**Hand-over after the visit to the camera rental firm**

They lend filming equipment to small crews and want a palm-sized FPV cinewhoop: a small quadcopter with guarded propellers that films indoors and close to people. Customers bump it, drop it into bags and grab it by the camera. They will take 100 a year.

**What it must work with**
- 2.5 inch (63.5 mm) three-blade propellers, 1.5 mm bore, two M2 screws 5 mm apart.
- Four-cell 14.8 V packs with XT30 plugs, up to 650 mAh, 74 x 17 x 24 mm and 75 g.
- Their stripped action cameras: lens block, main board, display, and regulator board with buttons. With its ND filter a set weighs 35 g. We have a sample.
- Their transport case: foam pocket 140 mm wide, 150 long and 105 deep, with 3 mm free on every side.

**Targets**
- Under 250 g ready to fly, for the lightest drone class.
- At least 3 minutes of filming per pack.
- Filming and pilot cameras both tilt from level to at least 25 degrees up. No motor shake in the picture.
- A 1 m/s bump, taken as 50 N anywhere on the guard, must not bring a blade into contact.
- 20 N from a hand on the camera or filter, 10 N on the antenna mount, and 30 N pushing or pulling the battery plug: no damage.
- Dry use, indoors and out, at 0 to 40 C; storage in a parked van at 60 C.
- Counter staff change a guard in 10 minutes with one hex key.

**Money**
EUR 400 for parts and labour, without camera and pack. No more than EUR 1,000 of tooling in the first year.

**Our means**
Milling, turning, laser cutting, sheet bending, resin and filament printers (rigid filaments only) and an electronics bench. Outside we have moulders, casters, carbon-plate cutters, and hobby and fastener stockists.

## Design

**Four discs in a 134 mm width**

The pocket less its free room leaves 134 x 144 mm in plan. With four 63.5 mm discs in one plane and 3 mm between tips, the motors stand 66.5 mm apart. Outside each motor I need 31.75 mm of blade, 2.5 mm of gap and a 4.2 mm rim. That makes 66.5 + 2 x 38.45 = 143.4 mm, which is too wide. The propellers are given, so the discs must overlap.

I set the motors 53 mm apart, which makes the guard 129.9 mm each way. Neighbouring discs overlap by 10.5 mm, and each shares about 16% of its area, which costs some efficiency. Diagonal neighbours are 75 mm apart, so they can share a plane. One diagonal pair therefore runs lower than the other.

The next choice is motors above or below the frame. Every disc reaches 5 mm past the centre line, so propellers on top would leave no place on the plate for a pack or a camera. I hang the motors under one flat plate and turn the blades below them. The top is then free for the pack and the filming camera, and the blades stay out of the picture. The controller and the video transmitter hang under the plate. Their lowest screw heads clear the upper blades by a little over 2 mm.

**Where the blades cross**

A blade is 8.6 mm wide at 13 degrees near the crossing, so about 1.9 mm tall. Spacers 5.6 mm thick under two motors leave more than 3 mm between the swept blades at rest. With that thickness a stock M2 x 12 screw passes 4 mm of plate and the spacer and fills the motor's 2.4 mm thread.

At 252 g, 4 g over the heaviest I expect, a rotor lifts 0.62 N on average. Ideal hover power is 0.62^1.5 / sqrt(2 x 1.2 x 0.00317) = 5.6 W. At 45% efficiency that is 12.4 W, or about 4.7 mN m at an estimated 25,000 rpm. A 1404 motor of 4,600 rpm per volt gives 2.1 mN m per ampere, so hover takes a little over 2 A. It can hold 12 mN m, and 21 mN m for seconds. At 45,000 rpm the propeller wants about 15 mN m, which is within the short rating. The motor's two 1.5 x 4 x 2 mm ball bearings see about 0.62 x 1.8^2 = 2 N of thrust at that speed.

**Plate, posts and guard**

The plate is a diamond truss whose outer bars are 6.9 mm wide. Six bought aluminium posts, 4 mm across and 20 mm long, carry the guard below it. A bump on the rim tips the posts, so the plate's stiffness protects the blade gap. I make it 4 mm thick; 3 mm would have only 42% of the bending stiffness. Cut carbon plate would be stiffer, but the controller's bosses and the rib that locks the battery plug would become extra pieces. I print the plate in ASA, which stays hard to about 90 C beside the motors, and lay it flat so that it bends along its layers.

The guard is one oval rim, 4.2 mm thick and 8 mm tall. It is PETG, because it takes the knocks and stays cool. A mould for it would use up the tooling money, so it is printed too. Each post stands in a cup, and the screw heads below the cups are the craft's feet. They hold the lowest turning part 2.3 mm off the ground.

The nose and tail brackets slide on the end posts and are trapped between plate and guard, so they need no screws of their own. The nose bracket holds a 14 mm pilot camera between two cheeks. Its chin reaches 7 mm past the level lens and meets a flat wall before the guard does.

**A camera that people grab**

The stripped camera goes into a printed ASA case with a screwed lid, 62.5 x 42 x 15.6 mm without its tab. Its fit is still to be tried with the sample. The tab turns on a lug of the camera foot, and one M3 screw clamps it. In a 5 g pull-out about 50 g of camera and case, 33 mm above the axis, makes 2.5 N x 33 mm = 0.08 N m. The screw has to hold that by friction; I have yet to work out the clamping force this needs, and how much is left after hot storage.

A 20 N hand at the top, 53 mm above the axis, makes 1.06 N m. I don't try to hold that by friction. The case slips back to a solid stop at 30 degrees, where the pressure is about 11 MPa. Toes on the foot stop it at level.

A soft printed foot would damp the motors' shake by itself, but our printers take only rigid filament. I make the foot in ASA and float it between a 1.5 mm silicone pad and three silicone washers. The plate's holes are 2.7 mm round the M2 screws, so no screw carries the shake across. Round the foot's screws the plate is 6 mm thick, because those holes leave only 1.35 mm beside the pilot camera's opening.

**Pack and wiring**

The pack lies across the plate under a 15 mm strap, on two rubber patches 6 mm thick. They lift it 1 mm clear of the receiver's band. Its middle is 8 mm behind the centre. I estimate the centre of mass at least 4.5 mm ahead of the rotors' centre, so the front pair carries at least 50% + 4.5/53 = 58%. Curing that needs the pack 14 mm or more further back, where the 16.2 mm strap slot would cut through the 13.6 mm spine. I leave it to the flight controller's trim.

The controller is a bought board on the 25.5 mm pattern, with four 20 A speed controllers, hung on grommets. Two 18 AWG leads run from it between the plate and the video transmitter to the XT30 plug at the tail. Ribs on the plate and the tail bracket lock that plug. Four motors at 10 A reach the plug's 40 A peak rating, so full throttle is for seconds only. There is no fuse; pulling the plug is the hard isolation. The action camera has its own 5 V regulator, with slack in its leads for the tilt.

**Building and mending it**

Patches, strap, camera foot and motors go on the plate first. The controller follows with its capacitor and battery leads already soldered, and the motor leads are soldered from below. Then come the plug, transmitter and receiver, the posts with their top screws set in epoxy, the brackets and the antenna. The upper propellers go on before the lower ones, then the guard, and the closed camera case last. A guard change is six M2 screws and one 1.5 mm key. The two brackets are loose while the guard is off, so staff must hold them up.

**Against the brief**

- **Pocket:** met. The craft is 129.9 mm wide, 137 long, and 91 high at the worst tilt; the pocket less its free room is 134 x 144 x 99.
- **Under 250 g:** to be tested on the scales. My first estimate is 150 g without the pack. Added up piece by piece, with solid prints, steel screws and the camera set at its full 35 g, it could reach 177 g, which is 252 g with the 75 g pack: 2 g too much. The M2 machine screws, about 10 g in steel, are therefore titanium: that saves 10 x 0.43 = 4 g and gives 248 g, at a higher price.
- **3 minutes:** to be tested. Hover takes about 67 W with the cameras, and 80% of 9.6 Wh gives about 7 minutes; hard flying will shorten that.
- **Tilt:** met, 0 to 30 degrees on both cameras, where at least 25 is asked.
- **Picture free of shake:** to be tested.
- **50 N bump:** to be tested. With a gap of 1.5 mm at the rim's belly the upper blades would have 1.8 mm at their own height, and on a single lobe I estimate that they would brush the rim from about 42 N. A flat wall takes up about 1.5 mm, which would be the whole gap at its narrowest. 50 N needs 1.8 x 50/42 = 2.1 mm, so I leave 2.5 mm at the belly. That gives the upper blades 2.8 mm, and 2.4 mm where they pass the end posts. The rim's longer reach takes back a little of it.
- **20 N on camera or filter:** to be tested. The tilt setting slips, and the foot rocks on its silicone.
- **10 N on the antenna mount:** 10 x 18 / 11.1 = 16 MPa at the socket's root, without the sharp corner there or the weaker bond between printed layers. Both have to be worked out, and the mount tested.
- **30 N on the plug:** to be tested. The ribs see 5.4 MPa even if one takes it all, but I haven't worked out the tail bracket's thin walls.
- **0 to 40 C in use, 60 C in storage:** to be tested, for the heat of the motors and the action camera, and for the PETG guard and the posts' epoxy; in storage the ASA pieces stay 90 - 60 = 30 C below softening, but their creep under the screws isn't shown.
- **Guard change:** to be tested. One key fits all six screws, but round posts can turn with them and loosen at the top, which would take a second key. The top screws are therefore set with epoxy in the plate as well as in the posts, or post and screw could spin together.
- **Cost:** not costed; parts and labour must still be priced against the EUR 400, at 100 craft a year. No piece needs a mould or die, so I see no tooling to set against the EUR 1,000. Printing without moulds, stock posts and screws, an all-in-one controller and screwless brackets serve it.

**Open points**

- Guard: no release until it takes 50 N all round with the blades clear.
- Mass: no release until a complete craft weighs under 250 g.
- Glued post screws: no release until a guard change with one key, inside 10 minutes, leaves all six posts tight.

design.py (build123d, millimetres) builds the pieces and their assembly, and ends with product, the parts list, where each made piece names the folder of its shop programs. Its other words: bodies: what moves as one, the first standing still; joins: how the copies of a body hold; joints: a tree, each at 0 in the pose drawn; holds_by: the pair that keeps a setting, or hand, or load; stops: copies that meet at the end of a range; cables: drawn only; order: each copy with the way it comes from, and how far; show: about six seconds of the product at work; in_place: wound, tied or threaded where it sits; carries: the load of its use; yearly: how many are made in a year; spec: the ratings, loads, sizes and flows of such a product; drives: what moves each axis; tools: tool points with their payload; balances: it walks, flies, swims or balances. Part 1 of 2:

FILE: design.py
"""Overlap 25: a printed 2.5 inch pusher cinewhoop whose propeller discs overlap in two planes.
The nose points to -y, the craft's left side is +x, and it stands on the six screw heads under the guard."""
from math import atan2, cos, degrees, radians, sin, sqrt

from build123d import *


# Layout
ARM = 26.5  # each motor's distance from both centre lines
TOP = 28  # top of the plate
PLATE_T = 4
UNDER = TOP - PLATE_T
DROP = 5.6  # one diagonal pair of rotors runs this much lower
SIDE_POST, END_POST = 54.4, (9.3, 60)
POSTS = [(SIDE_POST, 0), (-SIDE_POST, 0)] + [(sx * END_POST[0], sy * END_POST[1]) for sy in (-1, 1) for sx in (1, -1)]
# name, x, y, spacer, turning sense from above (1 is anticlockwise), direction of the first blade
ROTORS = [("rear right", -ARM, ARM, 0, 1, 58), ("front right", -ARM, -ARM, DROP, -1, 272),
          ("rear left", ARM, ARM, DROP, -1, 100), ("front left", ARM, -ARM, 0, 1, 3)]

# Fasteners
M2, M3 = 2, 3
M2_CLEAR, M3_CLEAR = 2.3, 3.3
PILOT = 1.6  # for 2 mm thread-forming screws
BOSS_D = 4.8
M2_WASHER = (2.2, 5, 0.3)  # ISO 7089: bore, outside, thickness
M3_NUT_AF, M3_NUT_H, M3_NUT_COLLAR = 5.5, 2.4, 1.6
M3_SINK_D, M3_SINK_H = 6.2, 1.8  # takes an ISO 7380 head

# Top plate
TRUSS_OUT, TRUSS_IN = 56.8, 47  # where the outer and inner edges of the diamond cross the centre lines
SPOKE = 4.6  # the edges of each motor arm cross the centre lines here
BODY_X = 15.5
SPINE_X = 6.8
END_X, END_Y = 12.3, 62
MOTOR_PAD_R, POST_PAD_R, SCREW_PAD_R = 7, 3.2, 2.9
WINDOW_Y = 19.5
FORK_X, FORK_Y = 7.5, -40  # the opening for the pilot camera
DOUBLER_T, DOUBLER_X = 2, 15.5  # the plate is thicker underneath where the foot's screws pass the roots of the nose prongs
DOUBLER_Y, DOUBLER_RAMPS = (-44.5, -31.5), (0.8, 10)  # its flat, and its run-outs ahead and behind
DOUBLER_NOTCH = (9, 4)  # clears the pilot camera's plug and leads
KEYHOLE = (27, 41.5)
VENT_Y = 50.5

# The pack lies across the craft, and the strap arches over it fore and aft
PACK_Y = 8  # its middle lies this far behind the centre, against the camera's weight
STRAP_W, STRAP_T, STRAP_SPAN = 15, 1, 16
STRAP_H, STRAP_R, STRAP_LEAN = 28, 10, 2.5
STRAP_BOW, STRAP_KNEE = 10, 9
STRAP_L = 150  # 105 go round a long 650 mAh pack of 74 x 17 x 24, and 45 lap
STRAP_SLOT, STRAP_LAP_Z = (STRAP_W + 1.2, 2), 12  # the tape is double from this height up
PATCH, PATCH_R, PATCH_X = (8, 10.5), 2.5, 8.5
PATCH_T = 6  # lifts the pack's right end over the receiver and its leads
PATCHES = [(PATCH_X, PACK_Y), (-PATCH_X, PACK_Y)]

# Guard and posts
PROP_D = 63.5
TIP_GAP = 2.5  # to the rim's belly; at the heights of the blades it is 2.8 and 3, and 2.4 at the end posts
GUARD_R = PROP_D / 2 + TIP_GAP
GUARD_T, GUARD_H, GUARD_TOP = 4.2, 8, 12.6
GUARD_Z = GUARD_TOP - GUARD_H / 2
GUARD_OVAL = 8.2  # the rim's section is an ellipse this high, less a flat for the printer's bed at each end
EYE_D = 7
LOOP_D, LOOP_WALL, LOOP_H, LOOP_TAPER = 8.4, 1, 3, 1.4  # the thin loop round each side post
POST_D, POST_L, POST_THREAD, POST_DRILL, POST_CHAMFER = 4, 20, 5, 7, 0.3  # stock M2 standoff
POST_BORE = POST_D + 0.25
POST_Z = UNDER - POST_L
EYE_FLOOR, CUP_D, CUP_FOOT_D = 2, 6.4, 5  # each post stands in a cup under its eye

# Motor: 1404 outrunner, nine teeth, twelve magnets; depths count down from the mounting face
MOTOR_D, MOTOR_H, MOTOR_PCD = 17.6, 11, 9
BASE_D, BASE_T = 13.6, 2.4
TUBE_D, TUBE_END = 5.2, 8.4
SHAFT_D, SHAFT_END = 1.5, 14.8
BEARING_D, RACE_D, BEARING_W, BEARING_TOPS = 4, 2.2, 2, (1.2, 6.4)
CORE_D, CORE_H, CORE_TOP, TEETH, TOOTH_W, YOKE_D = 14, 4, 4, 9, 1.2, 7.2
MAGNETS, MAGNET_T, AIR_GAP = 12, 0.9, 0.2
BELL_TOP, BELL_CAP = 3.2, 9.5
LEAD_TAB = 8.5
HUB_D, HUB_H, HUB_PCD = 9.4, 4, 5  # T-mount: 1.5 bore, two M2 on 5 mm
BLADES = 3
# radius, chord, blade angle, thickness
BLADE = [(3.8, 4.4, 32, 1.5), (7, 6.6, 29, 1.2), (11, 9.2, 23, 1), (16, 10.6, 19, 0.9), (21, 10.4, 16, 0.8),
         (26, 8.6, 13, 0.7), (29.5, 6, 12, 0.6), (31.7, 2.6, 11, 0.5)]

# All-in-one flight controller on the 25.5 mm whoop pattern: every socket and pad lies at an edge
FC_PITCH, FC_HOLE, FC_T, FC_SIZE, FC_CORNER = 25.5, 3, 1.6, 32, 3
FC_EDGE = FC_SIZE / 2
FC_BOSS_H = 3.2
GROMMET_D, GROMMET_H = 4.6, 4  # squeezed from 4.5
FC_Z = UNDER - FC_BOSS_H - (GROMMET_H + FC_T) / 2
FC_HOLES = [(sx * FC_PITCH / 2, sy * FC_PITCH / 2) for sy in (1, -1) for sx in (1, -1)]
LAND_T = 0.1  # tinned pads
PHASE_X, PHASE_LAND, PHASE_D = (5.2, 7.2, 9.2), (1.5, 2.4), 1  # on the open lower face, along the front and rear edges; 26 AWG
BATTERY_LAND = (3.6, 4)  # on the upper face, at the rear edge
CAP_D, CAP_L, CAP_PITCH, CAP_LEAD = 8, 11.5, 3.5, 0.6
CAP_AT, CAP_HOLE, CAP_REACH = (-14.9, -5.2), 0.9, 1.6
# JST SH, side entry, on the upper face: ways, middle of the mouth, direction in which it opens
FC_SOCKETS = {"video": (4, (FC_EDGE, 6.5), 0), "radio": (4, (-FC_EDGE, 6.5), 180), "pilot": (3, (2.8, -FC_EDGE), 270), "power": (2, (-2.8, -FC_EDGE), 270)}
SH_PITCH, SH_DEPTH, SH_H, SH_NOSE, SH_GRIP, SH_TIGHT = 1, 4.3, 2.9, (3, 1.9), 2, 0.05
SOCKET_MOUTH, SOCKET_RISE = 2.6, 1.5
FC_USB, FC_USB_Y = (5.6, 7.5, 2.6), -2  # micro-B, on the lower face, opening to the left

# Video transmitter, receiver, antenna, battery plug
VTX_Y, VTX_PITCH, VTX_SIZE, VTX_T, VTX_GAP = 30, 16, 21.4, 1, 4
VTX_Z = UNDER - VTX_GAP - VTX_T
VTX_HOLES = [(sx * VTX_PITCH / 2, VTX_Y + sy * VTX_PITCH / 2) for sy in (1, -1) for sx in (1, -1)]
VTX_PLUG, VTX_PLUG_AT = (5.4, 9, 2.8), (9.6, -1)
VTX_CAN, COAX_AT = (10, 13, 1.8), (4.2, 8.8)  # shield can and U.FL socket
LEAD_D = 2.3  # 18 AWG battery leads; they run between the plate and the two boards, which shut them off from the blades
RX, RX_AT, RX_TURN = (15, 11, 2.8), (-32.6, 20.4), 65  # askew on the right rear bar
RX_TAPE, RX_TAPE_SHIFT = (8, 6, 1.5), -3  # foam tape lifts it over the motor's screw heads
BAND_W, BAND_T, BAND_SHIFT = 5.5, 0.7, -3.4
SOCKET_FOOT, SOCKET_LEAN = (9, 66, 19), (-3, -3, 0)
SOCKET_L, SOCKET_D, COLLAR_D, COLLAR_L = 25, 5, 7.4, 5
ANTENNA_D, ANTENNA_L, ANTENNA_SEAT = 3.3, 48, 15
ANTENNA_BORE = 2.8  # passes the U.FL plug and squeezes the soft sleeve
XT30, XT30_Y, XT30_PITCH = (10.2, 10, 5.2), 53, 5  # XT30U male
GRIP_Y, GRIP_W, GRIP_DEPTH, KEY_W = 2.4, 2.2, 0.6, 1.8  # the grip recess in both broad faces of the plug, and the ribs that lock in them
CRADLE_WALL = 1.4
TIE_Z, TIE_W, TIE_T = 15, 2.5, 0.9

# Pilot camera: 14 mm nano size
EYE_AT, EYE_TILT, TILT_MAX = (0, -48, 21.7), 20, 30
NANO_W, NANO_D, NANO_LENS_D, NANO_REACH = 14, 6.5, 8.6, 10.5
CHEEK_T, CHEEK_R = 2.3, 2.9
CHIN_Y, CHIN_T, CHIN_LIP = -65.5, 3.4, 1.6

# Action camera: X across, Y back and Z up the face, from the tilt axis
PIVOT, CASE_TILT = (0, -51.1, 37), 20
TAB_W, TAB_R, TAB_NOSE = 20, 4.5, 0.8
SLIT_H, SLIT_BEVEL = 1, 0.5
LUG_W, LUG_R, POCKET_ROOF, HOOD_T = 12, 4.2, 4.6, 1.5  # the foot's lug lies in a pocket behind the tab's face
POCKET_PLAY = 0.1  # the tilt screw takes it up
TILT_SCREW_L = 20
FOOT_T, TOE_Y, TOE_LAND, TOE_RELIEF = 4.5, -56, 2.5, 0.5
WEB_Y, WEB_LIFT = -54.5, 0.6  # webs tie the toes to the lug up to here, this far over the sole to clear the pilot camera
FOOT_HOLES = [(10.2, -42), (-10.2, -42), (0, -34.5)]
DAMPER_T, DAMPER_SET, PAD_SET, DAMPER_CLEAR = 1.5, 1.2, 1.45, 2.7  # free, the washers and the pad squeezed, the screws' holes in the plate
FOOT_Z, DAMPER_Z = TOP + PAD_SET, UNDER - DOUBLER_T
CASE_X0, CASE_X1, CASE_Z0, CASE_Z1 = -37.5, 25, 12, 54
CASE_STEP, CASE_STEP_Z, CASE_CHAMFER = 3.5, 31, 4
CASE_DEPTH, CASE_WALL, LID_T = 14, 1.8, 1.6
FACE = -TAB_R - HOOD_T
INSIDE, BACK = FACE + CASE_WALL, FACE + CASE_DEPTH
APRON_T, APRON_Z = 4.2, 28.5  # the front wall is this thick up to here, and spreads the tab's load to the sides
LIP_T, LIP_H, LIP_PLAY = 1.2, 2, 0.15  # the lid's lip
SCREEN_AT, SCREEN, SCREEN_BEVEL = (-23, 41.3), (16, 17), 0.8
LENS_AT, LENS_WINDOW, LENS_BODY, BARREL_D = (7.8, 38.5), 25, 21, 20
FLANGE_LAP, FLANGE_T, MASK_OUT = 1, 1.2, 0.8  # the lens block's flange bears all round its window; its black mask stands out of it
FILTER_D, FILTER_OUT, FILTER_NOSE = 25, 6.2, (23.6, 2.4)
BADGE_AT, BADGE = (8.6, 18.7), (10.4, 7)  # the window on the camera's name plate
MIC_AT, MIC_PITCH, MIC_STAGGER, MIC_D = (-10.8, 37.5), 4.2, 3.4, 2.2
NOTCH_X, NOTCH_W, NOTCH_Y = -22.8, 15.5, 0.5
CASE_BOSSES = [(-32.2, 17.2), (17, 17.2), (-9.6, 48.8)]  # these three clamp the main board
CORNER_BOSS = (22.7, 46.5)  # and this one holds the lid down beyond the lens
MAIN_Y, MAIN_T, MAIN_PLAY = 1, 1, 0.3
PORT_Z, PORT, USB = 24.2, (6.6, 12.6), (7.3, 3.2, 8.9)  # the side window passes a USB-C plug's body to the socket
USB_Y = MAIN_Y + MAIN_T + USB[1] / 2 - 0.1
CARD_X, CARD, CARD_WINDOW = -21, (12, 1.5, 13), (15, 4.5)  # microSD slot, open downward
LID_SPOT = 0.4  # spot faces of the lid screws
LENS_BACK, SENSOR_PAD, LENS_FLOAT = 7, 15, 0.15  # a rim on the lid stops the lens block after this much
BEC_AT, BEC, BEC_T, BEC_Y = (-23.4, 39.5), (21, 24), 1, 4  # the regulator and button board that is sold for such cameras
BUTTON, BUTTON_PITCH = (3, 2.5, 1.2), 7
BEC_TAB = (14.4, 2)  # carries the two buttons up through the notch, level with the top of the case
BEC_TAB_X = BEC_AT[0] - NOTCH_X
BEC_HOLES, BEC_HOLE = [(-7.5, 5.2), (7.5, 5.2)], 2.4
BEC_SOCKET, BEC_OUT, BEC_OUT_PITCH = (0, -8.6), (-8.7, -5.5), 2
SLACK_X, SLACK_PITCH, SLACK_R = -10, 1, 2.2  # the regulator's four leads hang side by side in a loop
SLACK_Z = (19, 25, 30)  # heights of its turn, its top and its pads on the main board

LOW = (Align.CENTER, Align.CENTER, Align.MIN)
HIGH = (Align.CENTER, Align.CENTER, Align.MAX)


def across(y):
    """The plane at depth y, with sketch axes X and Z; a negative extrusion goes back from it."""
    return Plane.XZ.offset(-y)


def tilted(back, up, angle):
    """(y, z) of a point of something that looks up by angle."""
    a = radians(angle)
    return back * cos(a) + up * sin(a), up * cos(a) - back * sin(a)


def rounded_polygon(points, radius):
    with BuildSketch(mode=Mode.PRIVATE) as shape:
        with BuildLine():
            Polyline(*points, close=True)
        make_face()
        fillet(shape.vertices(), radius)
    face = shape.sketch.face()
    return face if face.normal_at().Z > 0 else -face


# ---------------------------------------------------------------- printed pieces

def make_top_plate():
    flank = [(END_X, END_Y), (END_X, TRUSS_OUT - END_X), (TRUSS_OUT, 0), (END_X, END_X - TRUSS_OUT), (END_X, -END_Y)]
    outline = rounded_polygon(flank + [(-x, -y) for x, y in flank], 2.8)
    apex = ((TRUSS_IN + SPOKE) / 2, (TRUSS_IN - SPOKE) / 2)
    side = [(BODY_X, BODY_X - SPOKE), apex, (TRUSS_IN, 0), (apex[0], -apex[1]), (BODY_X, SPOKE - BODY_X)]
    inner = [(SPINE_X, WINDOW_Y), (SPINE_X + 3.5, WINDOW_Y), (WINDOW_Y - SPOKE - 2, WINDOW_Y - 2), apex[::-1], (SPINE_X + 3.5, TRUSS_IN - SPINE_X - 3.5), (SPINE_X, TRUSS_IN - SPINE_X - 4.5)]
    windows = [rounded_polygon([(sx * x, y) for x, y in side], 1) for sx in (1, -1)]
    windows += [rounded_polygon([(sx * x, sy * y) for x, y in inner], 1) for sx in (1, -1) for sy in (1, -1)]
    with BuildPart() as plate:
        with BuildSketch() as truss:
            add(outline)
            add(windows, mode=Mode.SUBTRACT)
            with GridLocations(2 * ARM, 2 * ARM, 2, 2):
                Circle(MOTOR_PAD_R)
            with Locations(*POSTS, *VTX_HOLES):  # pads
                Circle(POST_PAD_R)
            with Locations((0, FORK_Y)):
                RectangleRounded(2 * FORK_X, NANO_W, 1, align=(Align.CENTER, Align.MAX), mode=Mode.SUBTRACT)
                RectangleRounded(2 * (END_POST[0] - POST_PAD_R), 25, 1, align=(Align.CENTER, Align.MAX), mode=Mode.SUBTRACT)
            with Locations((0, sum(KEYHOLE) / 2)):
                SlotOverall(KEYHOLE[1] - KEYHOLE[0], 2, rotation=90, mode=Mode.SUBTRACT)
            with Locations((0, KEYHOLE[1] - 3)):
                SlotOverall(6.4, 3.6, rotation=90, mode=Mode.SUBTRACT)
            add(rounded_polygon([(-2.6, VENT_Y - 1.4), (2.6, VENT_Y - 1.4), (0, VENT_Y + 2.6)], 0.8), mode=Mode.SUBTRACT)
            with Locations((0, PACK_Y)), GridLocations(0, STRAP_SPAN + STRAP_T, 1, 2):
                RectangleRounded(*STRAP_SLOT, 0.8, mode=Mode.SUBTRACT)
            with Locations(*POSTS, *VTX_HOLES):
                Circle(M2_CLEAR / 2, mode=Mode.SUBTRACT)
            with Locations(*FOOT_HOLES):
                Circle(DAMPER_CLEAR / 2, mode=Mode.SUBTRACT)
            with GridLocations(2 * ARM, 2 * ARM, 2, 2), PolarLocations(MOTOR_PCD / 2, 4):
                Circle(M2_CLEAR / 2, mode=Mode.SUBTRACT)
        extrude(amount=PLATE_T)
        with BuildPart():  # the doubler under the camera's foot
            (front, rear), (ahead, behind) = DOUBLER_Y, DOUBLER_RAMPS
            with BuildSketch(Plane.YZ):
                Polygon((front - ahead, 0), (front, -DOUBLER_T), (rear, -DOUBLER_T), (rear + behind, 0), align=None)
            extrude(amount=DOUBLER_X, both=True)
            extrude(truss.sketch, -DOUBLER_T, mode=Mode.INTERSECT)
            with BuildSketch():
                with Locations((0, FORK_Y)):
                    SlotOverall(*DOUBLER_NOTCH)
            extrude(amount=-DOUBLER_T, mode=Mode.SUBTRACT)
        with Locations((0, XT30_Y + GRIP_Y)):  # the battery plug's upper rib
            Box(XT30[0] - 1, KEY_W, GRIP_DEPTH, align=HIGH)
        with Locations(*FC_HOLES):  # bosses for the flight controller
            Cylinder(BOSS_D / 2, FC_BOSS_H, align=HIGH)
        with Locations(*[(x, y, -FC_BOSS_H) for x, y in FC_HOLES]):
            Cylinder(PILOT / 2, FC_BOSS_H + 2, align=LOW, mode=Mode.SUBTRACT)
    return plate.part


def make_guard():
    """One low oval rim round all four rotors. A thin loop rings each side post, and a close eye each end post."""
    sides, ends, floor = POSTS[:2], POSTS[2:], POST_Z - EYE_FLOOR
    with BuildPart(mode=Mode.PRIVATE) as lobe:
        with BuildSketch(Plane.XZ) as section:
            with Locations((GUARD_R + GUARD_T / 2, GUARD_Z)):
                Ellipse(GUARD_T / 2, GUARD_OVAL / 2)
                Rectangle(2 * GUARD_T, GUARD_H, mode=Mode.INTERSECT)
        revolve(section.sketch.rotate(Axis.Z, -60), Axis.Z, 210)
        split(bisect_by=Plane.YZ.offset(-ARM))
        split(bisect_by=Plane.ZX.offset(-ARM))
    with BuildPart() as guard:
        with PolarLocations(ARM * sqrt(2), 4, 45):
            add(lobe.part, rotation=(0, 0, -45))
        for places, outside in ((sides, CUP_D), (ends, EYE_D)):  # the posts' cups
            with Locations(*[(x, y, POST_Z) for x, y in places]):
                Cylinder(outside / 2, GUARD_TOP - POST_Z, align=LOW)
                Cone(CUP_FOOT_D / 2, outside / 2, EYE_FLOOR, align=HIGH)
        with Locations(*[(x, y, GUARD_TOP - LOOP_H) for x, y in sides]):
            Cylinder(LOOP_D / 2, LOOP_H, align=LOW)
            Cone(CUP_D / 2, LOOP_D / 2, LOOP_TAPER, align=HIGH)
            Cylinder(LOOP_D / 2 - LOOP_WALL, LOOP_H, align=LOW, mode=Mode.SUBTRACT)
            Cone(POST_BORE / 2, LOOP_D / 2 - LOOP_WALL, LOOP_TAPER, align=HIGH, mode=Mode.SUBTRACT)
        with Locations(*[(x, y, GUARD_TOP) for x, y in POSTS]):
            Cylinder(M2_CLEAR / 2, GUARD_TOP - floor, align=HIGH, mode=Mode.SUBTRACT)
            Cylinder(POST_BORE / 2, GUARD_TOP - POST_Z, align=HIGH, mode=Mode.SUBTRACT)
        with Locations(*[(x, y, GUARD_TOP) for x, y in ends]):
            Cone(POST_BORE / 2, POST_BORE / 2 + 0.3, 0.3, align=HIGH, mode=Mode.SUBTRACT)
    return guard.part


def make_motor_spacer():
    with BuildPart() as spacer:
        Cylinder(MOTOR_PAD_R, DROP, align=LOW)
        chamfer(spacer.edges().filter_by(GeomType.CIRCLE), 0.3)
        Hole(2)
        with PolarLocations(MOTOR_PCD / 2, 4):
            Hole(M2_CLEAR / 2)
    return spacer.part


def make_nose_bracket():
    """Slides on the nose posts. Its cheeks hold the pilot camera; its chin guards the lens and is the level stop."""
    post_x, post_y = END_POST[0], -END_POST[1]
    floor = EYE_AT[2] - NANO_LENS_D / 2
    with BuildPart() as bracket:
        with Locations((post_x, post_y, UNDER), (-post_x, post_y, UNDER)) as tops:
            Cylinder(EYE_D / 2, UNDER - GUARD_TOP, align=HIGH)
        for x in (NANO_W / 2, -NANO_W / 2 - CHEEK_T):  # cheeks
            with BuildSketch(Plane.YZ.offset(x)):
                with Locations(EYE_AT[1:]):
                    Circle(CHEEK_R)
                Polygon((post_y, floor - CHIN_T), (EYE_AT[1] + 1, EYE_AT[2] - CHEEK_R + 0.3), (EYE_AT[1] + 1, UNDER), (post_y, UNDER), align=None)
                with Locations((EYE_AT[1], UNDER)):
                    Rectangle(4 * CHEEK_R, CHEEK_R, align=(Align.CENTER, Align.MIN), mode=Mode.SUBTRACT)
                with Locations(EYE_AT[1:]):
                    Circle(M2_CLEAR / 2, mode=Mode.SUBTRACT)
            extrude(amount=CHEEK_T)
        with BuildSketch(Plane.XY.offset(floor - CHIN_T)):
            with BuildLine():
                ThreePointArc((-post_x, post_y - 1), (0, CHIN_Y), (post_x, post_y - 1))
                Polyline((post_x, post_y - 1), (post_x, post_y + 3.2), (-post_x, post_y + 3.2), (-post_x, post_y - 1))
            make_face()
        extrude(amount=CHIN_T, dir=(0, 0, 1))
        with BuildSketch(Plane.XY.offset(floor)):
            with BuildLine():
                ThreePointArc((-post_x, post_y - 1), (0, CHIN_Y), (post_x, post_y - 1))
                Line((post_x, post_y - 1), (post_x - 3, post_y - 0.5))
                ThreePointArc((post_x - 3, post_y - 0.5), (0, CHIN_Y + 3.5), (3 - post_x, post_y - 0.5))
                Line((3 - post_x, post_y - 0.5), (-post_x, post_y - 1))
            make_face()
        extrude(amount=CHIN_LIP, dir=(0, 0, 1))
        with Locations(*tops.locations):
            Cylinder(POST_BORE / 2, UNDER - GUARD_TOP, align=HIGH, mode=Mode.SUBTRACT)
            Cone(POST_BORE / 2, POST_BORE / 2 + 0.3, 0.3, align=HIGH, mode=Mode.SUBTRACT)
    return bracket.part


SOCKET = Location(SOCKET_FOOT, SOCKET_LEAN)


def make_tail_bracket():
    """Slides on the tail posts and carries the antenna. It locks the battery plug against the plate, between a rib of each."""
    post_x, post_y = END_POST
    cradle_h = XT30[2] + CRADLE_WALL
    with BuildPart() as bracket:
        with Locations((post_x, post_y, UNDER), (-post_x, post_y, UNDER)) as tops:
            Cylinder(EYE_D / 2, UNDER - GUARD_TOP, align=HIGH)
        with BuildSketch(Plane.XY.offset(UNDER)):
            with Locations((0, XT30_Y - CRADLE_WALL)):  # cradle
                RectangleRounded(2 * (post_x - 2.4), XT30[1] + CRADLE_WALL, 1, align=(Align.CENTER, Align.MIN))
            SlotCenterPoint(((post_x + SOCKET_FOOT[0]) / 2, (post_y + SOCKET_FOOT[1]) / 2), SOCKET_FOOT[:2], SOCKET_D + 0.4)
        extrude(amount=-cradle_h)
        with Locations(SOCKET):
            Cylinder(SOCKET_D / 2, SOCKET_L - COLLAR_L, align=LOW)
            with Locations((0, 0, SOCKET_L - COLLAR_L)):
                Cone(SOCKET_D / 2, COLLAR_D / 2, 3, align=HIGH)
                Cylinder(COLLAR_D / 2, COLLAR_L - 0.6, align=LOW)
            with Locations((0, 0, SOCKET_L)):
                Cone(COLLAR_D / 2, COLLAR_D / 2 - 0.6, 0.6, align=HIGH)
                Cylinder(ANTENNA_BORE / 2, SOCKET_L + 4, align=HIGH, mode=Mode.SUBTRACT)
                Cone(ANTENNA_BORE / 2, ANTENNA_D / 2 + 0.4, 0.6, align=HIGH, mode=Mode.SUBTRACT)
        with Locations((0, XT30_Y, UNDER)):
            Box(XT30[0] + 0.3, XT30[1] + 2, XT30[2], align=(Align.CENTER, Align.MIN, Align.MAX), mode=Mode.SUBTRACT)
            Box(XT30[0] - 2, 2 * CRADLE_WALL + 1, XT30[2] - 1, align=HIGH, mode=Mode.SUBTRACT)
        with Locations((0, XT30_Y + GRIP_Y, UNDER - XT30[2])):
            Box(XT30[0] + 1, KEY_W, GRIP_DEPTH, align=LOW)
        with Locations(*tops.locations):
            Cylinder(POST_BORE / 2, UNDER - GUARD_TOP, align=HIGH, mode=Mode.SUBTRACT)
            Cone(POST_BORE / 2, POST_BORE / 2 + 0.3, 0.3, align=HIGH, mode=Mode.SUBTRACT)
    return bracket.part


def foot_sole():
    (ear_x, ear_y), tail_y = FOOT_HOLES[0], FOOT_HOLES[2][1]
    edge = ear_x + SCREW_PAD_R
    half = [(FORK_X, FORK_Y), (FORK_X, TOE_Y), (END_X, TOE_Y), (edge, ear_y - 2), (edge, ear_y + 2), (2, tail_y + 3)]
    return rounded_polygon(half + [(-x, y) for x, y in half[::-1]], 1)


def make_camera_foot():
    """The toes stop the case upright, and the lug's shoulder at full tilt; the lug's chin stops the pilot camera's lens."""
    def from_pivot(back, up, angle=0):
        y, z = tilted(back, up, angle)
        return PIVOT[1] + y, PIVOT[2] + z - FOOT_Z

    def from_eye(back, up, angle=0):
        y, z = tilted(back, up, angle)
        return EYE_AT[1] + y, EYE_AT[2] + z - FOOT_Z

    (ear_x, ear_y), tail_y = FOOT_HOLES[0], FOOT_HOLES[2][1]
    sole, edge, heel = foot_sole(), ear_x + SCREW_PAD_R, from_eye(4.5, 8.7)
    land = from_pivot(0, -TAB_R)[1]
    with BuildPart() as foot:
        extrude(sole, FOOT_T)
        with BuildSketch(Plane.XY.offset(WEB_LIFT)):  # webs from the lug to the toes
            with Locations((0, WEB_Y)), GridLocations(LUG_W / 2 + FORK_X, 0, 2, 1):
                Rectangle(FORK_X - LUG_W / 2, FORK_Y - WEB_Y, align=(Align.CENTER, Align.MIN))
        extrude(amount=FOOT_T - WEB_LIFT)
        with BuildSketch(Plane.YZ):
            Polygon((TOE_Y, land), (TOE_Y + TOE_LAND, land), (PIVOT[1], land - TOE_RELIEF), (ear_y - SCREW_PAD_R, FOOT_T), (TOE_Y, FOOT_T), align=None)
        extrude(amount=edge, both=True, mode=Mode.SUBTRACT)
        with BuildSketch(Plane.YZ):
            with BuildLine():
                ThreePointArc(from_pivot(-LUG_R, 0), from_pivot(-LUG_R, 0, 45), from_pivot(0, LUG_R, TILT_MAX))
                Polyline(from_pivot(0, LUG_R, TILT_MAX), from_pivot(2, POCKET_ROOF, TILT_MAX), from_pivot(TAB_R + 1, POCKET_ROOF, TILT_MAX),
                         (tail_y - 2.4, FOOT_T + 1), (tail_y - 2.4, 0), (FORK_Y, 0), heel, from_eye(-3, 8.7),
                         from_eye(-9, NANO_LENS_D / 2, TILT_MAX), from_eye(0.3 - NANO_REACH, NANO_LENS_D / 2, TILT_MAX), from_pivot(-LUG_R, 0))
            make_face()
            with Locations(from_pivot(0, 0)):
                Circle(M3_CLEAR / 2, mode=Mode.SUBTRACT)
        extrude(amount=LUG_W / 2, both=True)
        with BuildSketch(Plane.YZ):  # webs from the lug to the ears
            Polygon((FORK_Y, 0), (FORK_Y, FOOT_T), (heel[0], FOOT_T), heel, align=None)
        extrude(amount=FORK_X, both=True)
        crest = from_pivot(0, LUG_R - 1.2)[1]
        with BuildSketch(Plane.XZ):  # lead-ins for the tab's pocket
            for side in (1, -1):
                Polygon(*[(side * x, z) for x, z in ((LUG_W / 2, crest), (LUG_W / 2, crest + 3), (LUG_W / 2 - 1.5, crest + 3))][::side], align=None)
        extrude(amount=END_Y, mode=Mode.SUBTRACT)
        with Locations(*FOOT_HOLES):
            Hole(M2_CLEAR / 2)
    return foot.part


def case_outline(inset=0.0):
    c, low_x = CASE_CHAMFER, CASE_X1 - CASE_STEP
    with BuildSketch(mode=Mode.PRIVATE) as outline:
        Polygon((CASE_X0 + c / 2, CASE_Z0), (low_x - c / 2, CASE_Z0), (low_x, CASE_Z0 + c / 2), (low_x, CASE_STEP_Z), (CASE_X1, CASE_STEP_Z + CASE_STEP),
                (CASE_X1, CASE_Z1 - c), (CASE_X1 - c, CASE_Z1), (CASE_X0 + c, CASE_Z1), (CASE_X0, CASE_Z1 - c), (CASE_X0, CASE_Z0 + c / 2), align=None)
        if inset:
            offset(amount=-inset, kind=Kind.INTERSECTION)
    return outline.sketch


def lens_outline(size, corner=3):
    """Round below and square above, which keys the lens block."""
    with BuildSketch(mode=Mode.PRIVATE) as outline:
        with BuildLine():
            ThreePointArc((-size / 2, 0), (0, -size / 2), (size / 2, 0))
            Polyline((size / 2, 0), (size / 2, size / 2), (-size / 2, size / 2), (-size / 2, 0))
        make_face()
        fillet(outline.vertices().group_by(Axis.Y)[-1], corner)
    return outline.sketch


def on_lens(point):
    """A point (X, Z) of the case, from the lens's axis."""
    return point[0] - LENS_AT[0], point[1] - LENS_AT[1]


def flange_outline(play=0.0):
    """The lens block's flange, with the tongue that carries the name plate."""
    rim = lens_outline(LENS_WINDOW + 2 * (FLANGE_LAP + play), 4 + play)
    x, z = on_lens(BADGE_AT)
    with BuildSketch(mode=Mode.PRIVATE) as outline:
        add(rim)
        with Locations((x, 0)):
            RectangleRounded(BADGE[0] + 0.6 + 2 * play, BADGE[1] / 2 - z + 0.6 + play, 1.2, align=(Align.CENTER, Align.MAX))
    return outline.sketch


def make_camera_case():
    shell, room, window, seat = case_outline(), case_outline(CASE_WALL), lens_outline(LENS_WINDOW), flange_outline(0.25)
    with BuildPart() as case:
        with BuildSketch(across(FACE)):
            add(shell)
        extrude(amount=-CASE_DEPTH)
        chamfer(case.faces().sort_by(Axis.Y)[0].edges(), 0.5)
        with BuildSketch(Plane.YZ) as tab:  # the tab: its face runs on from the case's, and hides the tilt joint
            with BuildLine():
                Polyline((TAB_R, 0), (TAB_R, CASE_Z0 + 1), (FACE, CASE_Z0 + 1), (FACE, -TAB_R), (0, -TAB_R))
                RadiusArc((0, -TAB_R), (TAB_R, 0), -TAB_R)
            make_face()
            chamfer(tab.vertices().group_by(Axis.X)[0].sort_by(Axis.Y)[0], TAB_NOSE)
            Circle(M3_CLEAR / 2, mode=Mode.SUBTRACT)
        extrude(amount=TAB_W / 2, both=True)
        with BuildSketch(Plane.YZ):  # the lug's pocket, and the slit at its roof, which lets the cheeks close on the lug
            sill = POCKET_ROOF - SLIT_H
            Polygon((FACE, POCKET_ROOF), (FACE, sill - SLIT_BEVEL), (FACE + SLIT_BEVEL, sill), (FACE + HOOD_T, sill), (FACE + HOOD_T, -TAB_R),
                    (TAB_R, -TAB_R), (TAB_R, POCKET_ROOF), align=None)
        extrude(amount=(LUG_W + POCKET_PLAY) / 2, both=True, mode=Mode.SUBTRACT)
        with BuildSketch(Plane.YZ.offset(TAB_W / 2)):  # the screw's head lies flush
            Circle(M3_SINK_D / 2)
        extrude(amount=-M3_SINK_H, mode=Mode.SUBTRACT)
        with BuildSketch(Plane.YZ.offset(-TAB_W / 2)):  # nut pocket
            RegularPolygon(M3_NUT_AF / 2 + 0.1, 6, major_radius=False)
        extrude(amount=M3_NUT_H, mode=Mode.SUBTRACT)
        with BuildSketch(across(FACE + APRON_T)):
            add(room)
        extrude(amount=-CASE_DEPTH, mode=Mode.SUBTRACT)
        with BuildSketch(across(INSIDE)):  # the thin part of the front wall, and the flange's seat in the apron
            add(room)
            with Locations((0, APRON_Z)):
                Rectangle(-3 * CASE_X0, APRON_Z, align=(Align.CENTER, Align.MAX), mode=Mode.SUBTRACT)
            with Locations(LENS_AT):
                add(seat)
        extrude(amount=-APRON_T, mode=Mode.SUBTRACT)
        for places, end in ((CASE_BOSSES, MAIN_Y), ([CORNER_BOSS], BACK)):
            with BuildSketch(across(INSIDE)):
                with Locations(*places):
                    Circle(BOSS_D / 2)
                add(shell, mode=Mode.INTERSECT)
            extrude(amount=INSIDE - end)
            with BuildSketch(across(end)):
                with Locations(*places):
                    Circle(PILOT / 2)
            extrude(amount=min(end - INSIDE, 8), mode=Mode.SUBTRACT)
        with BuildSketch(across(FACE)):
            with Locations(SCREEN_AT):
                RectangleRounded(*SCREEN, 0.6)
            with Locations(LENS_AT):
                add(window)
            with Locations(BADGE_AT):
                RectangleRounded(*BADGE, 2)
            with Locations(MIC_AT), GridLocations(0, MIC_PITCH, 1, 4):
                Circle(MIC_D / 2)
            with Locations((MIC_AT[0] + MIC_STAGGER, MIC_AT[1])), GridLocations(0, MIC_PITCH, 1, 3):
                Circle(MIC_D / 2)
        extrude(amount=-CASE_WALL, mode=Mode.SUBTRACT)
        chamfer(case.faces().sort_by(Axis.Y)[0].inner_wires().sort_by(Axis.X)[0].edges(), SCREEN_BEVEL)
        with BuildSketch(Plane.XY.offset(CASE_Z1)):  # the buttons stand in this notch
            with Locations((NOTCH_X, NOTCH_Y)):
                RectangleRounded(NOTCH_W, CASE_DEPTH, 1, align=(Align.CENTER, Align.MIN))
        extrude(amount=-CASE_WALL, mode=Mode.SUBTRACT)
        with BuildSketch(Plane.YZ.offset(CASE_X1 - CASE_STEP)):  # USB-C and card windows: the rim runs on unbroken behind both
            with Locations((USB_Y, PORT_Z)):
                RectangleRounded(*PORT, 2.5)
        extrude(amount=-CASE_WALL, mode=Mode.SUBTRACT)
        with BuildSketch(Plane.XY.offset(CASE_Z0)):
            with Locations((CARD_X, MAIN_Y + MAIN_T + CARD[1] / 2)):
                SlotOverall(*CARD_WINDOW)
        extrude(amount=CASE_WALL, mode=Mode.SUBTRACT)
    return case.part


def on_bec(point):
    """(X, Z) in the case of a point of the regulator board, whose parts face the lid."""
    return BEC_AT[0] - point[0], BEC_AT[1] + point[1]


def make_case_lid():
    outline, lip, within = case_outline(), case_outline(CASE_WALL + LIP_PLAY), case_outline(CASE_WALL + LIP_PLAY + LIP_T)
    with BuildPart() as lid:
        with BuildSketch(across(BACK)):
            add(outline)
            with Locations((BEC_AT[0], on_bec(BEC_SOCKET)[1] - 4)):
                RectangleRounded(8, 16, 1.5, mode=Mode.SUBTRACT)
            with Locations((-2, 21.5)), GridLocations(4.5, 0, 6, 1):
                SlotOverall(10, 2.2, rotation=90, mode=Mode.SUBTRACT)
        extrude(amount=-LID_T)
        with BuildSketch(across(BACK)):  # the lip locates the lid, and makes a closed box of the case
            add(lip)
            add(within, mode=Mode.SUBTRACT)
            with Locations(CORNER_BOSS):
                Rectangle(2 * BOSS_D, BOSS_D + 0.6, mode=Mode.SUBTRACT)
        extrude(amount=LIP_H)
        with BuildSketch(across(BACK + LID_T)):
            with Locations((NOTCH_X, CASE_Z1)):
                RectangleRounded(NOTCH_W, 12, 1.5)
        extrude(amount=LID_T + LIP_H, mode=Mode.SUBTRACT)
        with BuildSketch(across(BACK)):  # the lens block's stop, round its pad
            with Locations(LENS_AT):
                RectangleRounded(LENS_BODY, LENS_BODY, 3)
                RectangleRounded(SENSOR_PAD + 1.4, SENSOR_PAD + 1.4, 1, mode=Mode.SUBTRACT)
        extrude(amount=BACK - LENS_BACK - LENS_FLOAT)
        with BuildSketch(across(BACK)):
            with Locations(*CASE_BOSSES):
                Circle(BOSS_D / 2)
        extrude(amount=BACK - MAIN_Y - MAIN_T)
        with BuildSketch(across(BACK)):
            with Locations(*map(on_bec, BEC_HOLES)):
                Circle(BOSS_D / 2)
        extrude(amount=BACK - BEC_Y - BEC_T)
        with BuildSketch(across(BEC_Y + BEC_T)):
            with Locations(*map(on_bec, BEC_HOLES)):
                Circle(PILOT / 2)
        extrude(amount=-CASE_DEPTH, mode=Mode.SUBTRACT)
        with BuildSketch(across(MAIN_Y)):
            with Locations(*CASE_BOSSES, CORNER_BOSS):
                Circle(M2_CLEAR / 2)
        extrude(amount=-CASE_DEPTH, mode=Mode.SUBTRACT)
        with BuildSketch(across(BACK + LID_T)):
            with Locations(*CASE_BOSSES):
                Circle(2.05)
        extrude(amount=LID_SPOT, mode=Mode.SUBTRACT)
    return lid.part


# ---------------------------------------------------------------- pieces cut from sheet

def make_grip_patch():
    with BuildPart() as patch:
        with BuildSketch():
            RectangleRounded(*PATCH, PATCH_R)
        extrude(amount=PATCH_T)
    return patch.part


def make_foot_damper():  # drawn free
    sole = foot_sole()
    with BuildPart() as damper:
        extrude(sole, DAMPER_T)
        with Locations(*FOOT_HOLES):
            Hole(M2_CLEAR / 2)
    return damper.part


# ---------------------------------------------------------------- bought: motor, hanging from z = 0

def make_motor_base():
    with BuildPart() as base:
        with BuildSketch():
            Circle(BASE_D / 2)
            Rectangle(LEAD_TAB, 4, rotation=45, align=(Align.MIN, Align.CENTER))
            with PolarLocations(BASE_D / 2 + 0.6, 3, 135, 270):
                Circle(2.6, mode=Mode.SUBTRACT)
            with PolarLocations(MOTOR_PCD / 2, 4):  # four M2 on a 9 mm circle
                Circle(M2 / 2, mode=Mode.SUBTRACT)
        extrude(amount=-BASE_T)
        Cylinder(TUBE_D / 2, TUBE_END, align=HIGH)
        Cylinder(TUBE_D / 2 + 0.5, CORE_TOP, align=HIGH)
        Hole(BEARING_D / 2 - 0.4)
        Cylinder(BEARING_D / 2, BEARING_TOPS[0] + BEARING_W, align=HIGH, mode=Mode.SUBTRACT)
        with Locations((0, 0, -BEARING_TOPS[1])):
            Cylinder(BEARING_D / 2, BEARING_W, align=HIGH, mode=Mode.SUBTRACT)
    return base.part


def make_stator_core():
    with BuildPart() as core:
        with BuildSketch(Plane.XY.offset(-CORE_TOP)):
            Circle(CORE_D / 2)
            Circle(CORE_D / 2 - 0.6, mode=Mode.SUBTRACT)
            with PolarLocations(CORE_D / 2, TEETH, 180 / TEETH):
                Rectangle(2, 1.1, mode=Mode.SUBTRACT)
            with PolarLocations(CORE_D / 4 + 1.4, TEETH):
                Rectangle(CORE_D / 2 - 3.4, TOOTH_W)
            Circle(YOKE_D / 2)
            Circle(TUBE_D / 2, mode=Mode.SUBTRACT)
        extrude(amount=-CORE_H)
    return core.part


def make_stator_winding():
    build = 0.75
    with BuildPart() as winding:
        with Locations((0, 0, -CORE_TOP - CORE_H / 2)), PolarLocations(5.05, TEETH):
            Box(2.2, TOOTH_W + 2 * build, CORE_H + 2 * build)
            Box(2.2, TOOTH_W, CORE_H, mode=Mode.SUBTRACT)
        with BuildSketch(Plane.XY.offset(build - CORE_TOP)):  # the links between the coils
            Circle(4.5)
            Circle(3.7, mode=Mode.SUBTRACT)
        extrude(amount=-build / 2)
    return winding.part


def make_bearing_outer_ring():
    """681X-ZZ, with its two shields."""
    with BuildPart() as ring:
        Cylinder(BEARING_D / 2, BEARING_W, align=HIGH)
        Hole(RACE_D / 2 + 0.05)
        with Locations((0, 0, -BEARING_W / 2)):
            Cylinder(BEARING_D / 2 - 0.35, BEARING_W - 0.6, mode=Mode.SUBTRACT)
    return ring.part


def make_bearing_inner_ring():
    with BuildPart() as ring:
        Cylinder(RACE_D / 2, BEARING_W, align=HIGH)
        Hole(SHAFT_D / 2)
    return ring.part


def make_motor_bell():
    with BuildPart() as bell:
        with Locations((0, 0, -BELL_TOP)):
            Cylinder(MOTOR_D / 2, MOTOR_H - BELL_TOP, align=HIGH)
        chamfer(bell.edges().sort_by(Axis.Z)[0], 1)
        Cylinder(CORE_D / 2 + AIR_GAP + MAGNET_T, BELL_CAP, align=HIGH, mode=Mode.SUBTRACT)
        with Locations((0, 0, -MOTOR_H)):
            Cylinder(YOKE_D / 2, MOTOR_H - TUBE_END - 0.3, align=LOW)
            Cylinder(RACE_D / 2, MOTOR_H - TUBE_END, align=LOW)
        with PolarLocations(6, 6, 30):
            Hole(1.4)
        with PolarLocations(HUB_PCD / 2, 2):
            Hole(M2 / 2)
        Hole(SHAFT_D / 2)
    return bell.part


def make_rotor_magnets():
    inner = CORE_D / 2 + AIR_GAP
    with BuildPart() as magnets:
        with BuildSketch(Plane.XY.offset(0.3 - CORE_TOP)):
            Circle(inner + MAGNET_T)
            Circle(inner, mode=Mode.SUBTRACT)
        extrude(amount=CORE_TOP - 0.3 - BELL_CAP + 0.5)
        with Locations((0, 0, 0.3 - CORE_TOP)), PolarLocations(inner + MAGNET_T / 2, MAGNETS):
            Box(2 * MAGNET_T, 0.7, CORE_H + 0.6, align=HIGH, mode=Mode.SUBTRACT)
    return magnets.part


def make_motor_shaft():
    with BuildPart() as shaft:
        with Locations((0, 0, -0.3)):
            Cylinder(SHAFT_D / 2, SHAFT_END - 0.3, align=HIGH)
        with Locations((0, 0, -BEARING_TOPS[0])):  # washer and clip
            Cylinder(RACE_D / 2, 0.2, align=LOW)
        with Locations((0, 0, 0.2 - BEARING_TOPS[0])):
            Cylinder(1.5, 0.3, align=LOW)
    return shaft.part


def make_propeller_ccw():
    """The hub's top is at z = 0. The leading edges are the high ones."""
    with BuildPart(mode=Mode.PRIVATE) as blade:
        for radius, chord, angle, thick in BLADE:
            with BuildSketch(Plane((radius, 0, -HUB_H / 2), x_dir=(0, cos(radians(angle)), sin(radians(angle))), z_dir=(1, 0, 0))):
                with BuildLine():  # a cambered section
                    Spline((chord / 2, 0), (chord / 6, 0.8 * thick), (-chord / 2, 0))
                    Spline((-chord / 2, 0), (chord / 6, -0.2 * thick), (chord / 2, 0))
                make_face()
        loft()
    with BuildPart() as prop:
        Cylinder(HUB_D / 2, HUB_H, align=HIGH)
        with PolarLocations(0, BLADES):
            add(blade.part)
        Hole(SHAFT_D / 2)
        with PolarLocations(HUB_PCD / 2, 2):
            Hole(1.05)
    return prop.part


def make_propeller_cw():
    with BuildPart() as prop:
        add(make_propeller_ccw())
        mirror(about=Plane.XZ, mode=Mode.REPLACE)
    return prop.part


# ---------------------------------------------------------------- bought: electrics and optics

def mouth(name):
    """The middle of a socket's mouth on the flight controller, with X pointing out of it."""
    _, (x, y), angle = FC_SOCKETS[name]
    return Location((x, y, FC_T + SOCKET_RISE), (0, 0, angle))


def make_flight_controller():
    with BuildPart() as board:
        with BuildSketch():
            RectangleRounded(FC_SIZE, FC_SIZE, FC_CORNER)
            with Locations(*FC_HOLES):
                Circle(FC_HOLE / 2, mode=Mode.SUBTRACT)
            with Locations(CAP_AT), GridLocations(0, CAP_PITCH, 1, 2):
                Circle(CAP_HOLE / 2, mode=Mode.SUBTRACT)
        extrude(amount=FC_T)
        with Locations(*[(sx * x, sy * (FC_EDGE - PHASE_LAND[1] / 2)) for x in PHASE_X for sx in (1, -1) for sy in (1, -1)]):
            Box(*PHASE_LAND, LAND_T, align=HIGH)
        with Locations((0, FC_EDGE - BATTERY_LAND[1] / 2, FC_T)), GridLocations(XT30_PITCH, 0, 2, 1):
            Box(*BATTERY_LAND, LAND_T, align=LOW)
        with BuildSketch():  # 24 transistors, four gate drivers and four motor processors with comparators
            with GridLocations(0, 18, 1, 2), GridLocations(3.3, 3.5, 6, 2):
                Rectangle(3, 3)
            with Locations((-2, 0)), GridLocations(5, 5, 4, 2):
                Rectangle(4, 4)
        extrude(amount=-0.9)
        with BuildSketch(Plane.XY.offset(FC_T)):  # flight processor, display chip, inertial sensor, converter, shunt
            for at, size in (((-4.5, -5), (7, 7)), ((5.5, -5), (6.4, 9.7)), ((0, 2.5), (3, 2.5)), ((6.5, 5.5), (4, 4)), ((-4, 8), (6.3, 3.2))):
                with Locations(at):
                    Rectangle(*size)
        extrude(amount=1)
        for name, (ways, *_) in FC_SOCKETS.items():
            with Locations(mouth(name)):
                with Locations((0, 0, -SOCKET_RISE)):
                    Box(SH_DEPTH, (ways + 2) * SH_PITCH, SH_H, align=(Align.MAX, Align.CENTER, Align.MIN))
                Box(SH_NOSE[0], (ways + 1) * SH_PITCH, SH_NOSE[1], align=(Align.MAX, Align.CENTER, Align.CENTER), mode=Mode.SUBTRACT)
        with BuildSketch(Plane.YZ.offset(FC_EDGE)):
            with Locations((FC_USB_Y, -FC_USB[2] / 2)):
                Rectangle(*FC_USB[1:])
        extrude(amount=-FC_USB[0])
        with BuildSketch(Plane.YZ.offset(FC_EDGE)):
            with Locations((FC_USB_Y, -FC_USB[2] / 2)):
                RectangleRounded(FC_USB[1] - 0.6, FC_USB[2] - 0.7, 0.5)
                Rectangle(5, 0.6, mode=Mode.SUBTRACT)
        extrude(amount=-3.5, mode=Mode.SUBTRACT)
    return board.part


def make_signal_plug(ways):  # JST SH; its nose points to -x and holds by friction
    with BuildPart() as plug:
        Box(SH_NOSE[0], (ways + 1) * SH_PITCH + SH_TIGHT, SH_NOSE[1] + SH_TIGHT, align=(Align.MAX, Align.CENTER, Align.CENTER))
        Box(SH_GRIP, (ways + 2) * SH_PITCH, SH_H - 0.1, align=(Align.MIN, Align.CENTER, Align.CENTER))
    return plug.part


def make_grommet():
    with BuildPart() as grommet:
        Cylinder(GROMMET_D / 2, GROMMET_H)
        chamfer(grommet.edges().filter_by(GeomType.CIRCLE), 0.3)
        Cylinder(GROMMET_D, FC_T, mode=Mode.SUBTRACT)
        Cylinder(FC_HOLE / 2, FC_T)
        Hole(M2 / 2)
    return grommet.part


def make_capacitor():  # lies beside the board with its leads bent down into it
    reach, rise = CAP_REACH, FC_T + 0.6
    with BuildPart() as can:
        with Locations(Location((-reach, 0, rise - 0.5), (0, -90, 0))):
            Cylinder(CAP_D / 2, CAP_L, align=LOW)
        fillet(can.edges().filter_by(GeomType.CIRCLE), 0.6)
        for y in (CAP_PITCH / 2, -CAP_PITCH / 2):
            with BuildLine() as lead:
                FilletPolyline((-reach - 0.5, y, rise), (0, y, rise), (0, y, -0.8), radius=0.7)
            with BuildSketch(Plane((-reach - 0.5, y, rise), z_dir=(1, 0, 0))):
                Circle(CAP_LEAD / 2)
            sweep(path=lead.line)
    return can.part


def make_silicone_bead():  # holds the capacitor to the board's edge, or it would shake its leads off
    can = make_capacitor()
    with BuildPart() as bead:
        with Locations((-CAP_REACH, 0, FC_T / 2)):
            Box(1.8, CAP_D - 2, FC_T + 2.4, align=(Align.MIN, Align.CENTER, Align.CENTER))
        fillet(bead.edges().group_by(Axis.X)[-1], 0.6)
        with Locations((-FC_EDGE - CAP_AT[0], 0, 0)):
            Box(CAP_D, CAP_D, FC_T, align=(Align.MIN, Align.CENTER, Align.MIN), mode=Mode.SUBTRACT)
        add(can, mode=Mode.SUBTRACT)
    return bead.part


def make_video_transmitter():
    with BuildPart() as vtx:
        with BuildSketch():
            RectangleRounded(VTX_SIZE, VTX_SIZE, 2)
            with GridLocations(VTX_PITCH, VTX_PITCH, 2, 2):
                Circle(1.1, mode=Mode.SUBTRACT)
        extrude(amount=VTX_T)
        Box(*VTX_CAN, align=HIGH)
        with Locations(COAX_AT):
            Cylinder(1.2, 1.8, align=HIGH)
    return vtx.part


def make_video_plug():
    with BuildPart() as plug:
        Box(*VTX_PLUG, align=LOW)
        with Locations((VTX_PLUG[0] / 2, 0, VTX_PLUG[2])):
            Box(2, VTX_PLUG[1] - 3, 0.4, align=HIGH, mode=Mode.SUBTRACT)
    return plug.part


def make_ring(bore, outside, height):  # spacers and washers
    with BuildPart() as ring:
        Cylinder(outside / 2, height, align=LOW)
        Hole(bore / 2)
    return ring.part


def make_receiver():
    with BuildPart() as receiver:
        Box(*RX, align=LOW)
        fillet(receiver.edges().filter_by(Axis.X), 0.8)
    return receiver.part


def make_receiver_tape():
    with BuildPart() as tape:
        Box(*RX_TAPE, align=HIGH)
    return tape.part


def make_receiver_band():
    """Square to the receiver, and so aslant round the bar under it; z = 0 is the receiver's underside."""
    c, s = cos(radians(RX_TURN)), sin(radians(RX_TURN))
    half, low, edge = RX[1] / 2, -RX_TAPE[2] - PLATE_T, 0.45
    with BuildPart() as band:
        for grow, mode in ((BAND_T, Mode.ADD), (0, Mode.SUBTRACT)):
            sections = []
            for x in (BAND_SHIFT - BAND_W / 2, BAND_SHIFT + BAND_W / 2):
                inner, outer = ((flank + RX_AT[0] - RX_AT[1] - x * (s - c)) / (s + c) for flank in (TRUSS_IN, TRUSS_OUT))
                side, top, corner = half + grow, RX[2] + grow, edge + 0.6 * grow
                with BuildSketch(Plane.YZ.offset(x), mode=Mode.PRIVATE) as section:
                    Polygon((inner - grow, low - grow), (outer + grow, low - grow), (side, edge), (side, top - corner), (side - corner, top),
                            (corner - side, top), (-side, top - corner), (-side, edge), align=None)
                sections.append(section.sketch.face())
            loft(sections, ruled=True, mode=mode)
    return band.part

def make_battery_strap():
    """Hook-and-loop tape, closed on itself, with the spare length lapped over the top; z = 0 is the plate's underside."""
    slot, root, top = STRAP_SPAN / 2, PLATE_T + STRAP_T, PLATE_T + STRAP_H
    front = -slot - STRAP_BOW
    with BuildSketch(mode=Mode.PRIVATE) as loop:
        Polygon((slot, 0), (slot, root), (slot - STRAP_LEAN, top), (front, top), (front, PLATE_T + STRAP_KNEE), (-slot, root), (-slot, 0), align=None)
        fillet(loop.vertices().filter_by_position(Axis.Y, root + 1, top + 1), STRAP_R)
    with BuildSketch(mode=Mode.PRIVATE) as lap:
        add(loop.sketch)
        offset(amount=2 * STRAP_T)
        with Locations((0, PLATE_T + STRAP_LAP_Z)):
            Rectangle(-3 * front, STRAP_H, align=(Align.CENTER, Align.MIN), mode=Mode.INTERSECT)
    with BuildPart() as strap:
        with BuildSketch(Plane.YZ):
            add(loop.sketch)
            offset(amount=STRAP_T)
            add(lap.sketch)
            add(loop.sketch, mode=Mode.SUBTRACT)
        extrude(amount=STRAP_W / 2, both=True)
    return strap.part


def make_antenna():
    with BuildPart() as antenna:
        Cylinder(ANTENNA_D / 2, ANTENNA_L, align=LOW)
        with Locations((0, 0, ANTENNA_L)):  # sleeve of the dipole
            Cylinder(ANTENNA_D / 2 + 0.6, 13, align=HIGH)
        fillet(antenna.edges().sort_by(Axis.Z)[-1], 1.2)
    return antenna.part


def make_cable_tie():
    with BuildPart() as tie:
        Cylinder(EYE_D / 2 + TIE_T, TIE_W)
        with BuildSketch(Plane.XY.offset(-1.9)):
            with Locations((EYE_D / 2 + 2.6, 0)):
                RectangleRounded(4.4, 4.2, 0.7)
        extrude(amount=3.8)
        Hole(EYE_D / 2)
    return tie.part


def make_battery_plug():
    with BuildPart() as plug:
        Box(*XT30, align=(Align.CENTER, Align.MIN, Align.CENTER))
        chamfer(plug.edges().filter_by(Axis.Y).group_by(Axis.X)[0], 1.2)
        with Locations((0, GRIP_Y, XT30[2] / 2), (0, GRIP_Y, -XT30[2] / 2)):
            Box(XT30[0], GRIP_W, 2 * GRIP_DEPTH, mode=Mode.SUBTRACT)
        with BuildSketch(across(XT30[1])):
            RectangleRounded(XT30[0] - 1.4, XT30[2] - 1.4, 1.4)
        extrude(amount=6, mode=Mode.SUBTRACT)
        with BuildSketch(across(-3)):
            with GridLocations(XT30_PITCH, 0, 2, 1):
                Circle(1.1)
        extrude(amount=-XT30[1] - 2)
    return plug.part


def make_pilot_camera():
    """Looks toward -y from its tilt axis."""
    with BuildPart() as camera:
        Box(NANO_W, NANO_D, NANO_W)
        fillet(camera.edges().filter_by(Axis.Y), 1.5)
        with BuildSketch(across(0)):
            Circle(NANO_LENS_D / 2)
        extrude(amount=NANO_REACH)
        with BuildSketch(across(-NANO_REACH)):
            Circle(NANO_LENS_D / 2 - 1.3)
        extrude(amount=-1, mode=Mode.SUBTRACT)
        with Locations((0, NANO_D / 2, 0)):  # socket
            Box(6.5, 2, 3, align=(Align.CENTER, Align.MIN, Align.CENTER))
        for side in (1, -1):  # M2 side holes
            with Locations(Location((side * NANO_W / 2, 0, 0), (0, side * 90, 0))):
                Cylinder(M2 / 2, 3.6, align=HIGH, mode=Mode.SUBTRACT)
    return camera.part


def make_pilot_lens():
    with BuildPart() as lens:
        with BuildSketch(across(-NANO_REACH)):
            Circle(NANO_LENS_D / 2 - 1.3)
        extrude(amount=-1)
        fillet(lens.edges().filter_by(GeomType.CIRCLE).sort_by(Axis.Y)[0], 0.7)
    return lens.part


def make_camera_main_board():
    rim = CASE_WALL + MAIN_PLAY
    left, right, low, high = CASE_X0 + rim, CASE_X1 - CASE_STEP - rim, CASE_Z0 + rim, CASE_Z1 - rim
    lens_x, lens_z = LENS_AT[0] - LENS_WINDOW / 2 - 1.2, LENS_AT[1] - LENS_WINDOW / 2 - 1
    port_x, port_top = right - USB[0], PORT_Z + USB[2] / 2
    outline = rounded_polygon([(left, low), (right, low), (right, port_top), (port_x, port_top), (port_x - 2, lens_z), (lens_x, lens_z), (lens_x, high), (left + 3, high), (left, high - 3)], 2)
    with BuildPart() as board:
        with BuildSketch(across(MAIN_Y)):
            add(outline)
            with Locations(*CASE_BOSSES):
                Circle(1.1, mode=Mode.SUBTRACT)
        extrude(amount=-MAIN_T)
        with BuildSketch(across(MAIN_Y)):  # shield frame, processor, memory and radio
            with Locations((-21, 33.5)):
                RectangleRounded(26, 25, 3)
                RectangleRounded(24, 23, 2, mode=Mode.SUBTRACT)
            with Locations((-16.5, 36)):
                Rectangle(13, 13)
            with Locations((-28, 30)):
                Rectangle(8, 11)
            with Locations((2, 19.8)):
                Rectangle(12, 8.5)
        extrude(amount=1.6)
        with Locations((CARD_X, MAIN_Y + MAIN_T, low)):
            Box(*CARD, align=(Align.CENTER, Align.MIN, Align.MIN))
        with BuildSketch(Plane.YZ.offset(port_x)):
            with Locations((USB_Y, PORT_Z)):
                SlotOverall(USB[2], USB[1], rotation=90)
        extrude(amount=USB[0])
        with BuildSketch(Plane.YZ.offset(port_x + 1)):
            with Locations((USB_Y, PORT_Z)):
                SlotOverall(USB[2] - 0.6, USB[1] - 0.6, rotation=90)
                Rectangle(0.7, 6.7, mode=Mode.SUBTRACT)
        extrude(amount=USB[0], mode=Mode.SUBTRACT)
    return board.part


def make_camera_regulator():
    w, h, tab, top = BEC[0] / 2, BEC[1] / 2, BEC_TAB[0] / 2, BEC[1] / 2 + BEC_TAB[1]
    outline = rounded_polygon([(-w, -h), (w, -h), (w, h), (BEC_TAB_X + tab, h), (BEC_TAB_X + tab, top), (BEC_TAB_X - tab, top), (BEC_TAB_X - tab, h), (-w, h)], 0.8)
    with BuildPart() as board:
        extrude(outline, BEC_T)
        with Locations(*BEC_HOLES):
            Hole(BEC_HOLE / 2)
        with BuildSketch(Plane.XY.offset(BEC_T)):  # coil, converter and capacitors
            for at, size in (((-2.2, 0), (3, 3)), ((2.5, -0.5), (1.6, 2.9)), ((2.5, 2.8), (2, 1.2)), ((-2.4, 3.2), (2, 1.2)), ((-5.7, 0), (1.2, 2))):
                with Locations(at):
                    Rectangle(*size)
        extrude(amount=1.3)
        with Locations((BEC_TAB_X, top, BEC_T)), GridLocations(BUTTON_PITCH, 0, 2, 1):  # mode and record buttons
            Box(*BUTTON, align=(Align.CENTER, Align.MAX, Align.MIN))
            Box(BUTTON[0] / 2, 0.5, BUTTON[2], align=(Align.CENTER, Align.MIN, Align.MIN))
        with Locations((BEC_SOCKET[0], BEC_SOCKET[1] - SOCKET_MOUTH, BEC_T)):  # two-way JST SH socket with its plug
            Box(4 * SH_PITCH, SH_DEPTH, SH_H, align=(Align.CENTER, Align.MIN, Align.MIN))
    return board.part


def make_lens_block():
    """With the black front cover that shows in the case's two windows."""
    mask, body, flange = lens_outline(LENS_WINDOW - 0.4), lens_outline(LENS_BODY), flange_outline()
    with BuildPart() as lens:
        with BuildSketch(across(INSIDE)):  # flange
            add(flange)
            with Locations(on_lens(CORNER_BOSS)):
                Circle(BOSS_D / 2 + 0.25, mode=Mode.SUBTRACT)
        extrude(amount=-FLANGE_T)
        with BuildSketch(across(INSIDE)):
            add(mask)
        extrude(amount=CASE_WALL + MASK_OUT)
        with BuildSketch(across(INSIDE)):
            with Locations(on_lens(BADGE_AT)):
                RectangleRounded(BADGE[0] - 0.6, BADGE[1] - 0.6, 1.8)
        extrude(amount=CASE_WALL - 0.5)
        with BuildSketch(across(INSIDE)):
            add(body)
        extrude(amount=INSIDE - LENS_BACK)
        with BuildSketch(across(FACE)):
            Circle(BARREL_D / 2)
        extrude(amount=FILTER_OUT - 2)
    return lens.part


def make_sensor_pad():  # squeezed from 1.5, it presses the lens block into its window
    with BuildPart() as pad:
        with BuildSketch(across(LENS_BACK)):
            RectangleRounded(SENSOR_PAD, SENSOR_PAD, 1)
        extrude(amount=LENS_BACK - BACK)
    return pad.part


def make_status_display():
    with BuildPart() as display:
        with BuildSketch(across(INSIDE)):
            Rectangle(SCREEN[0] + 3, SCREEN[1] + 3)
        extrude(amount=-1.8)
    return display.part
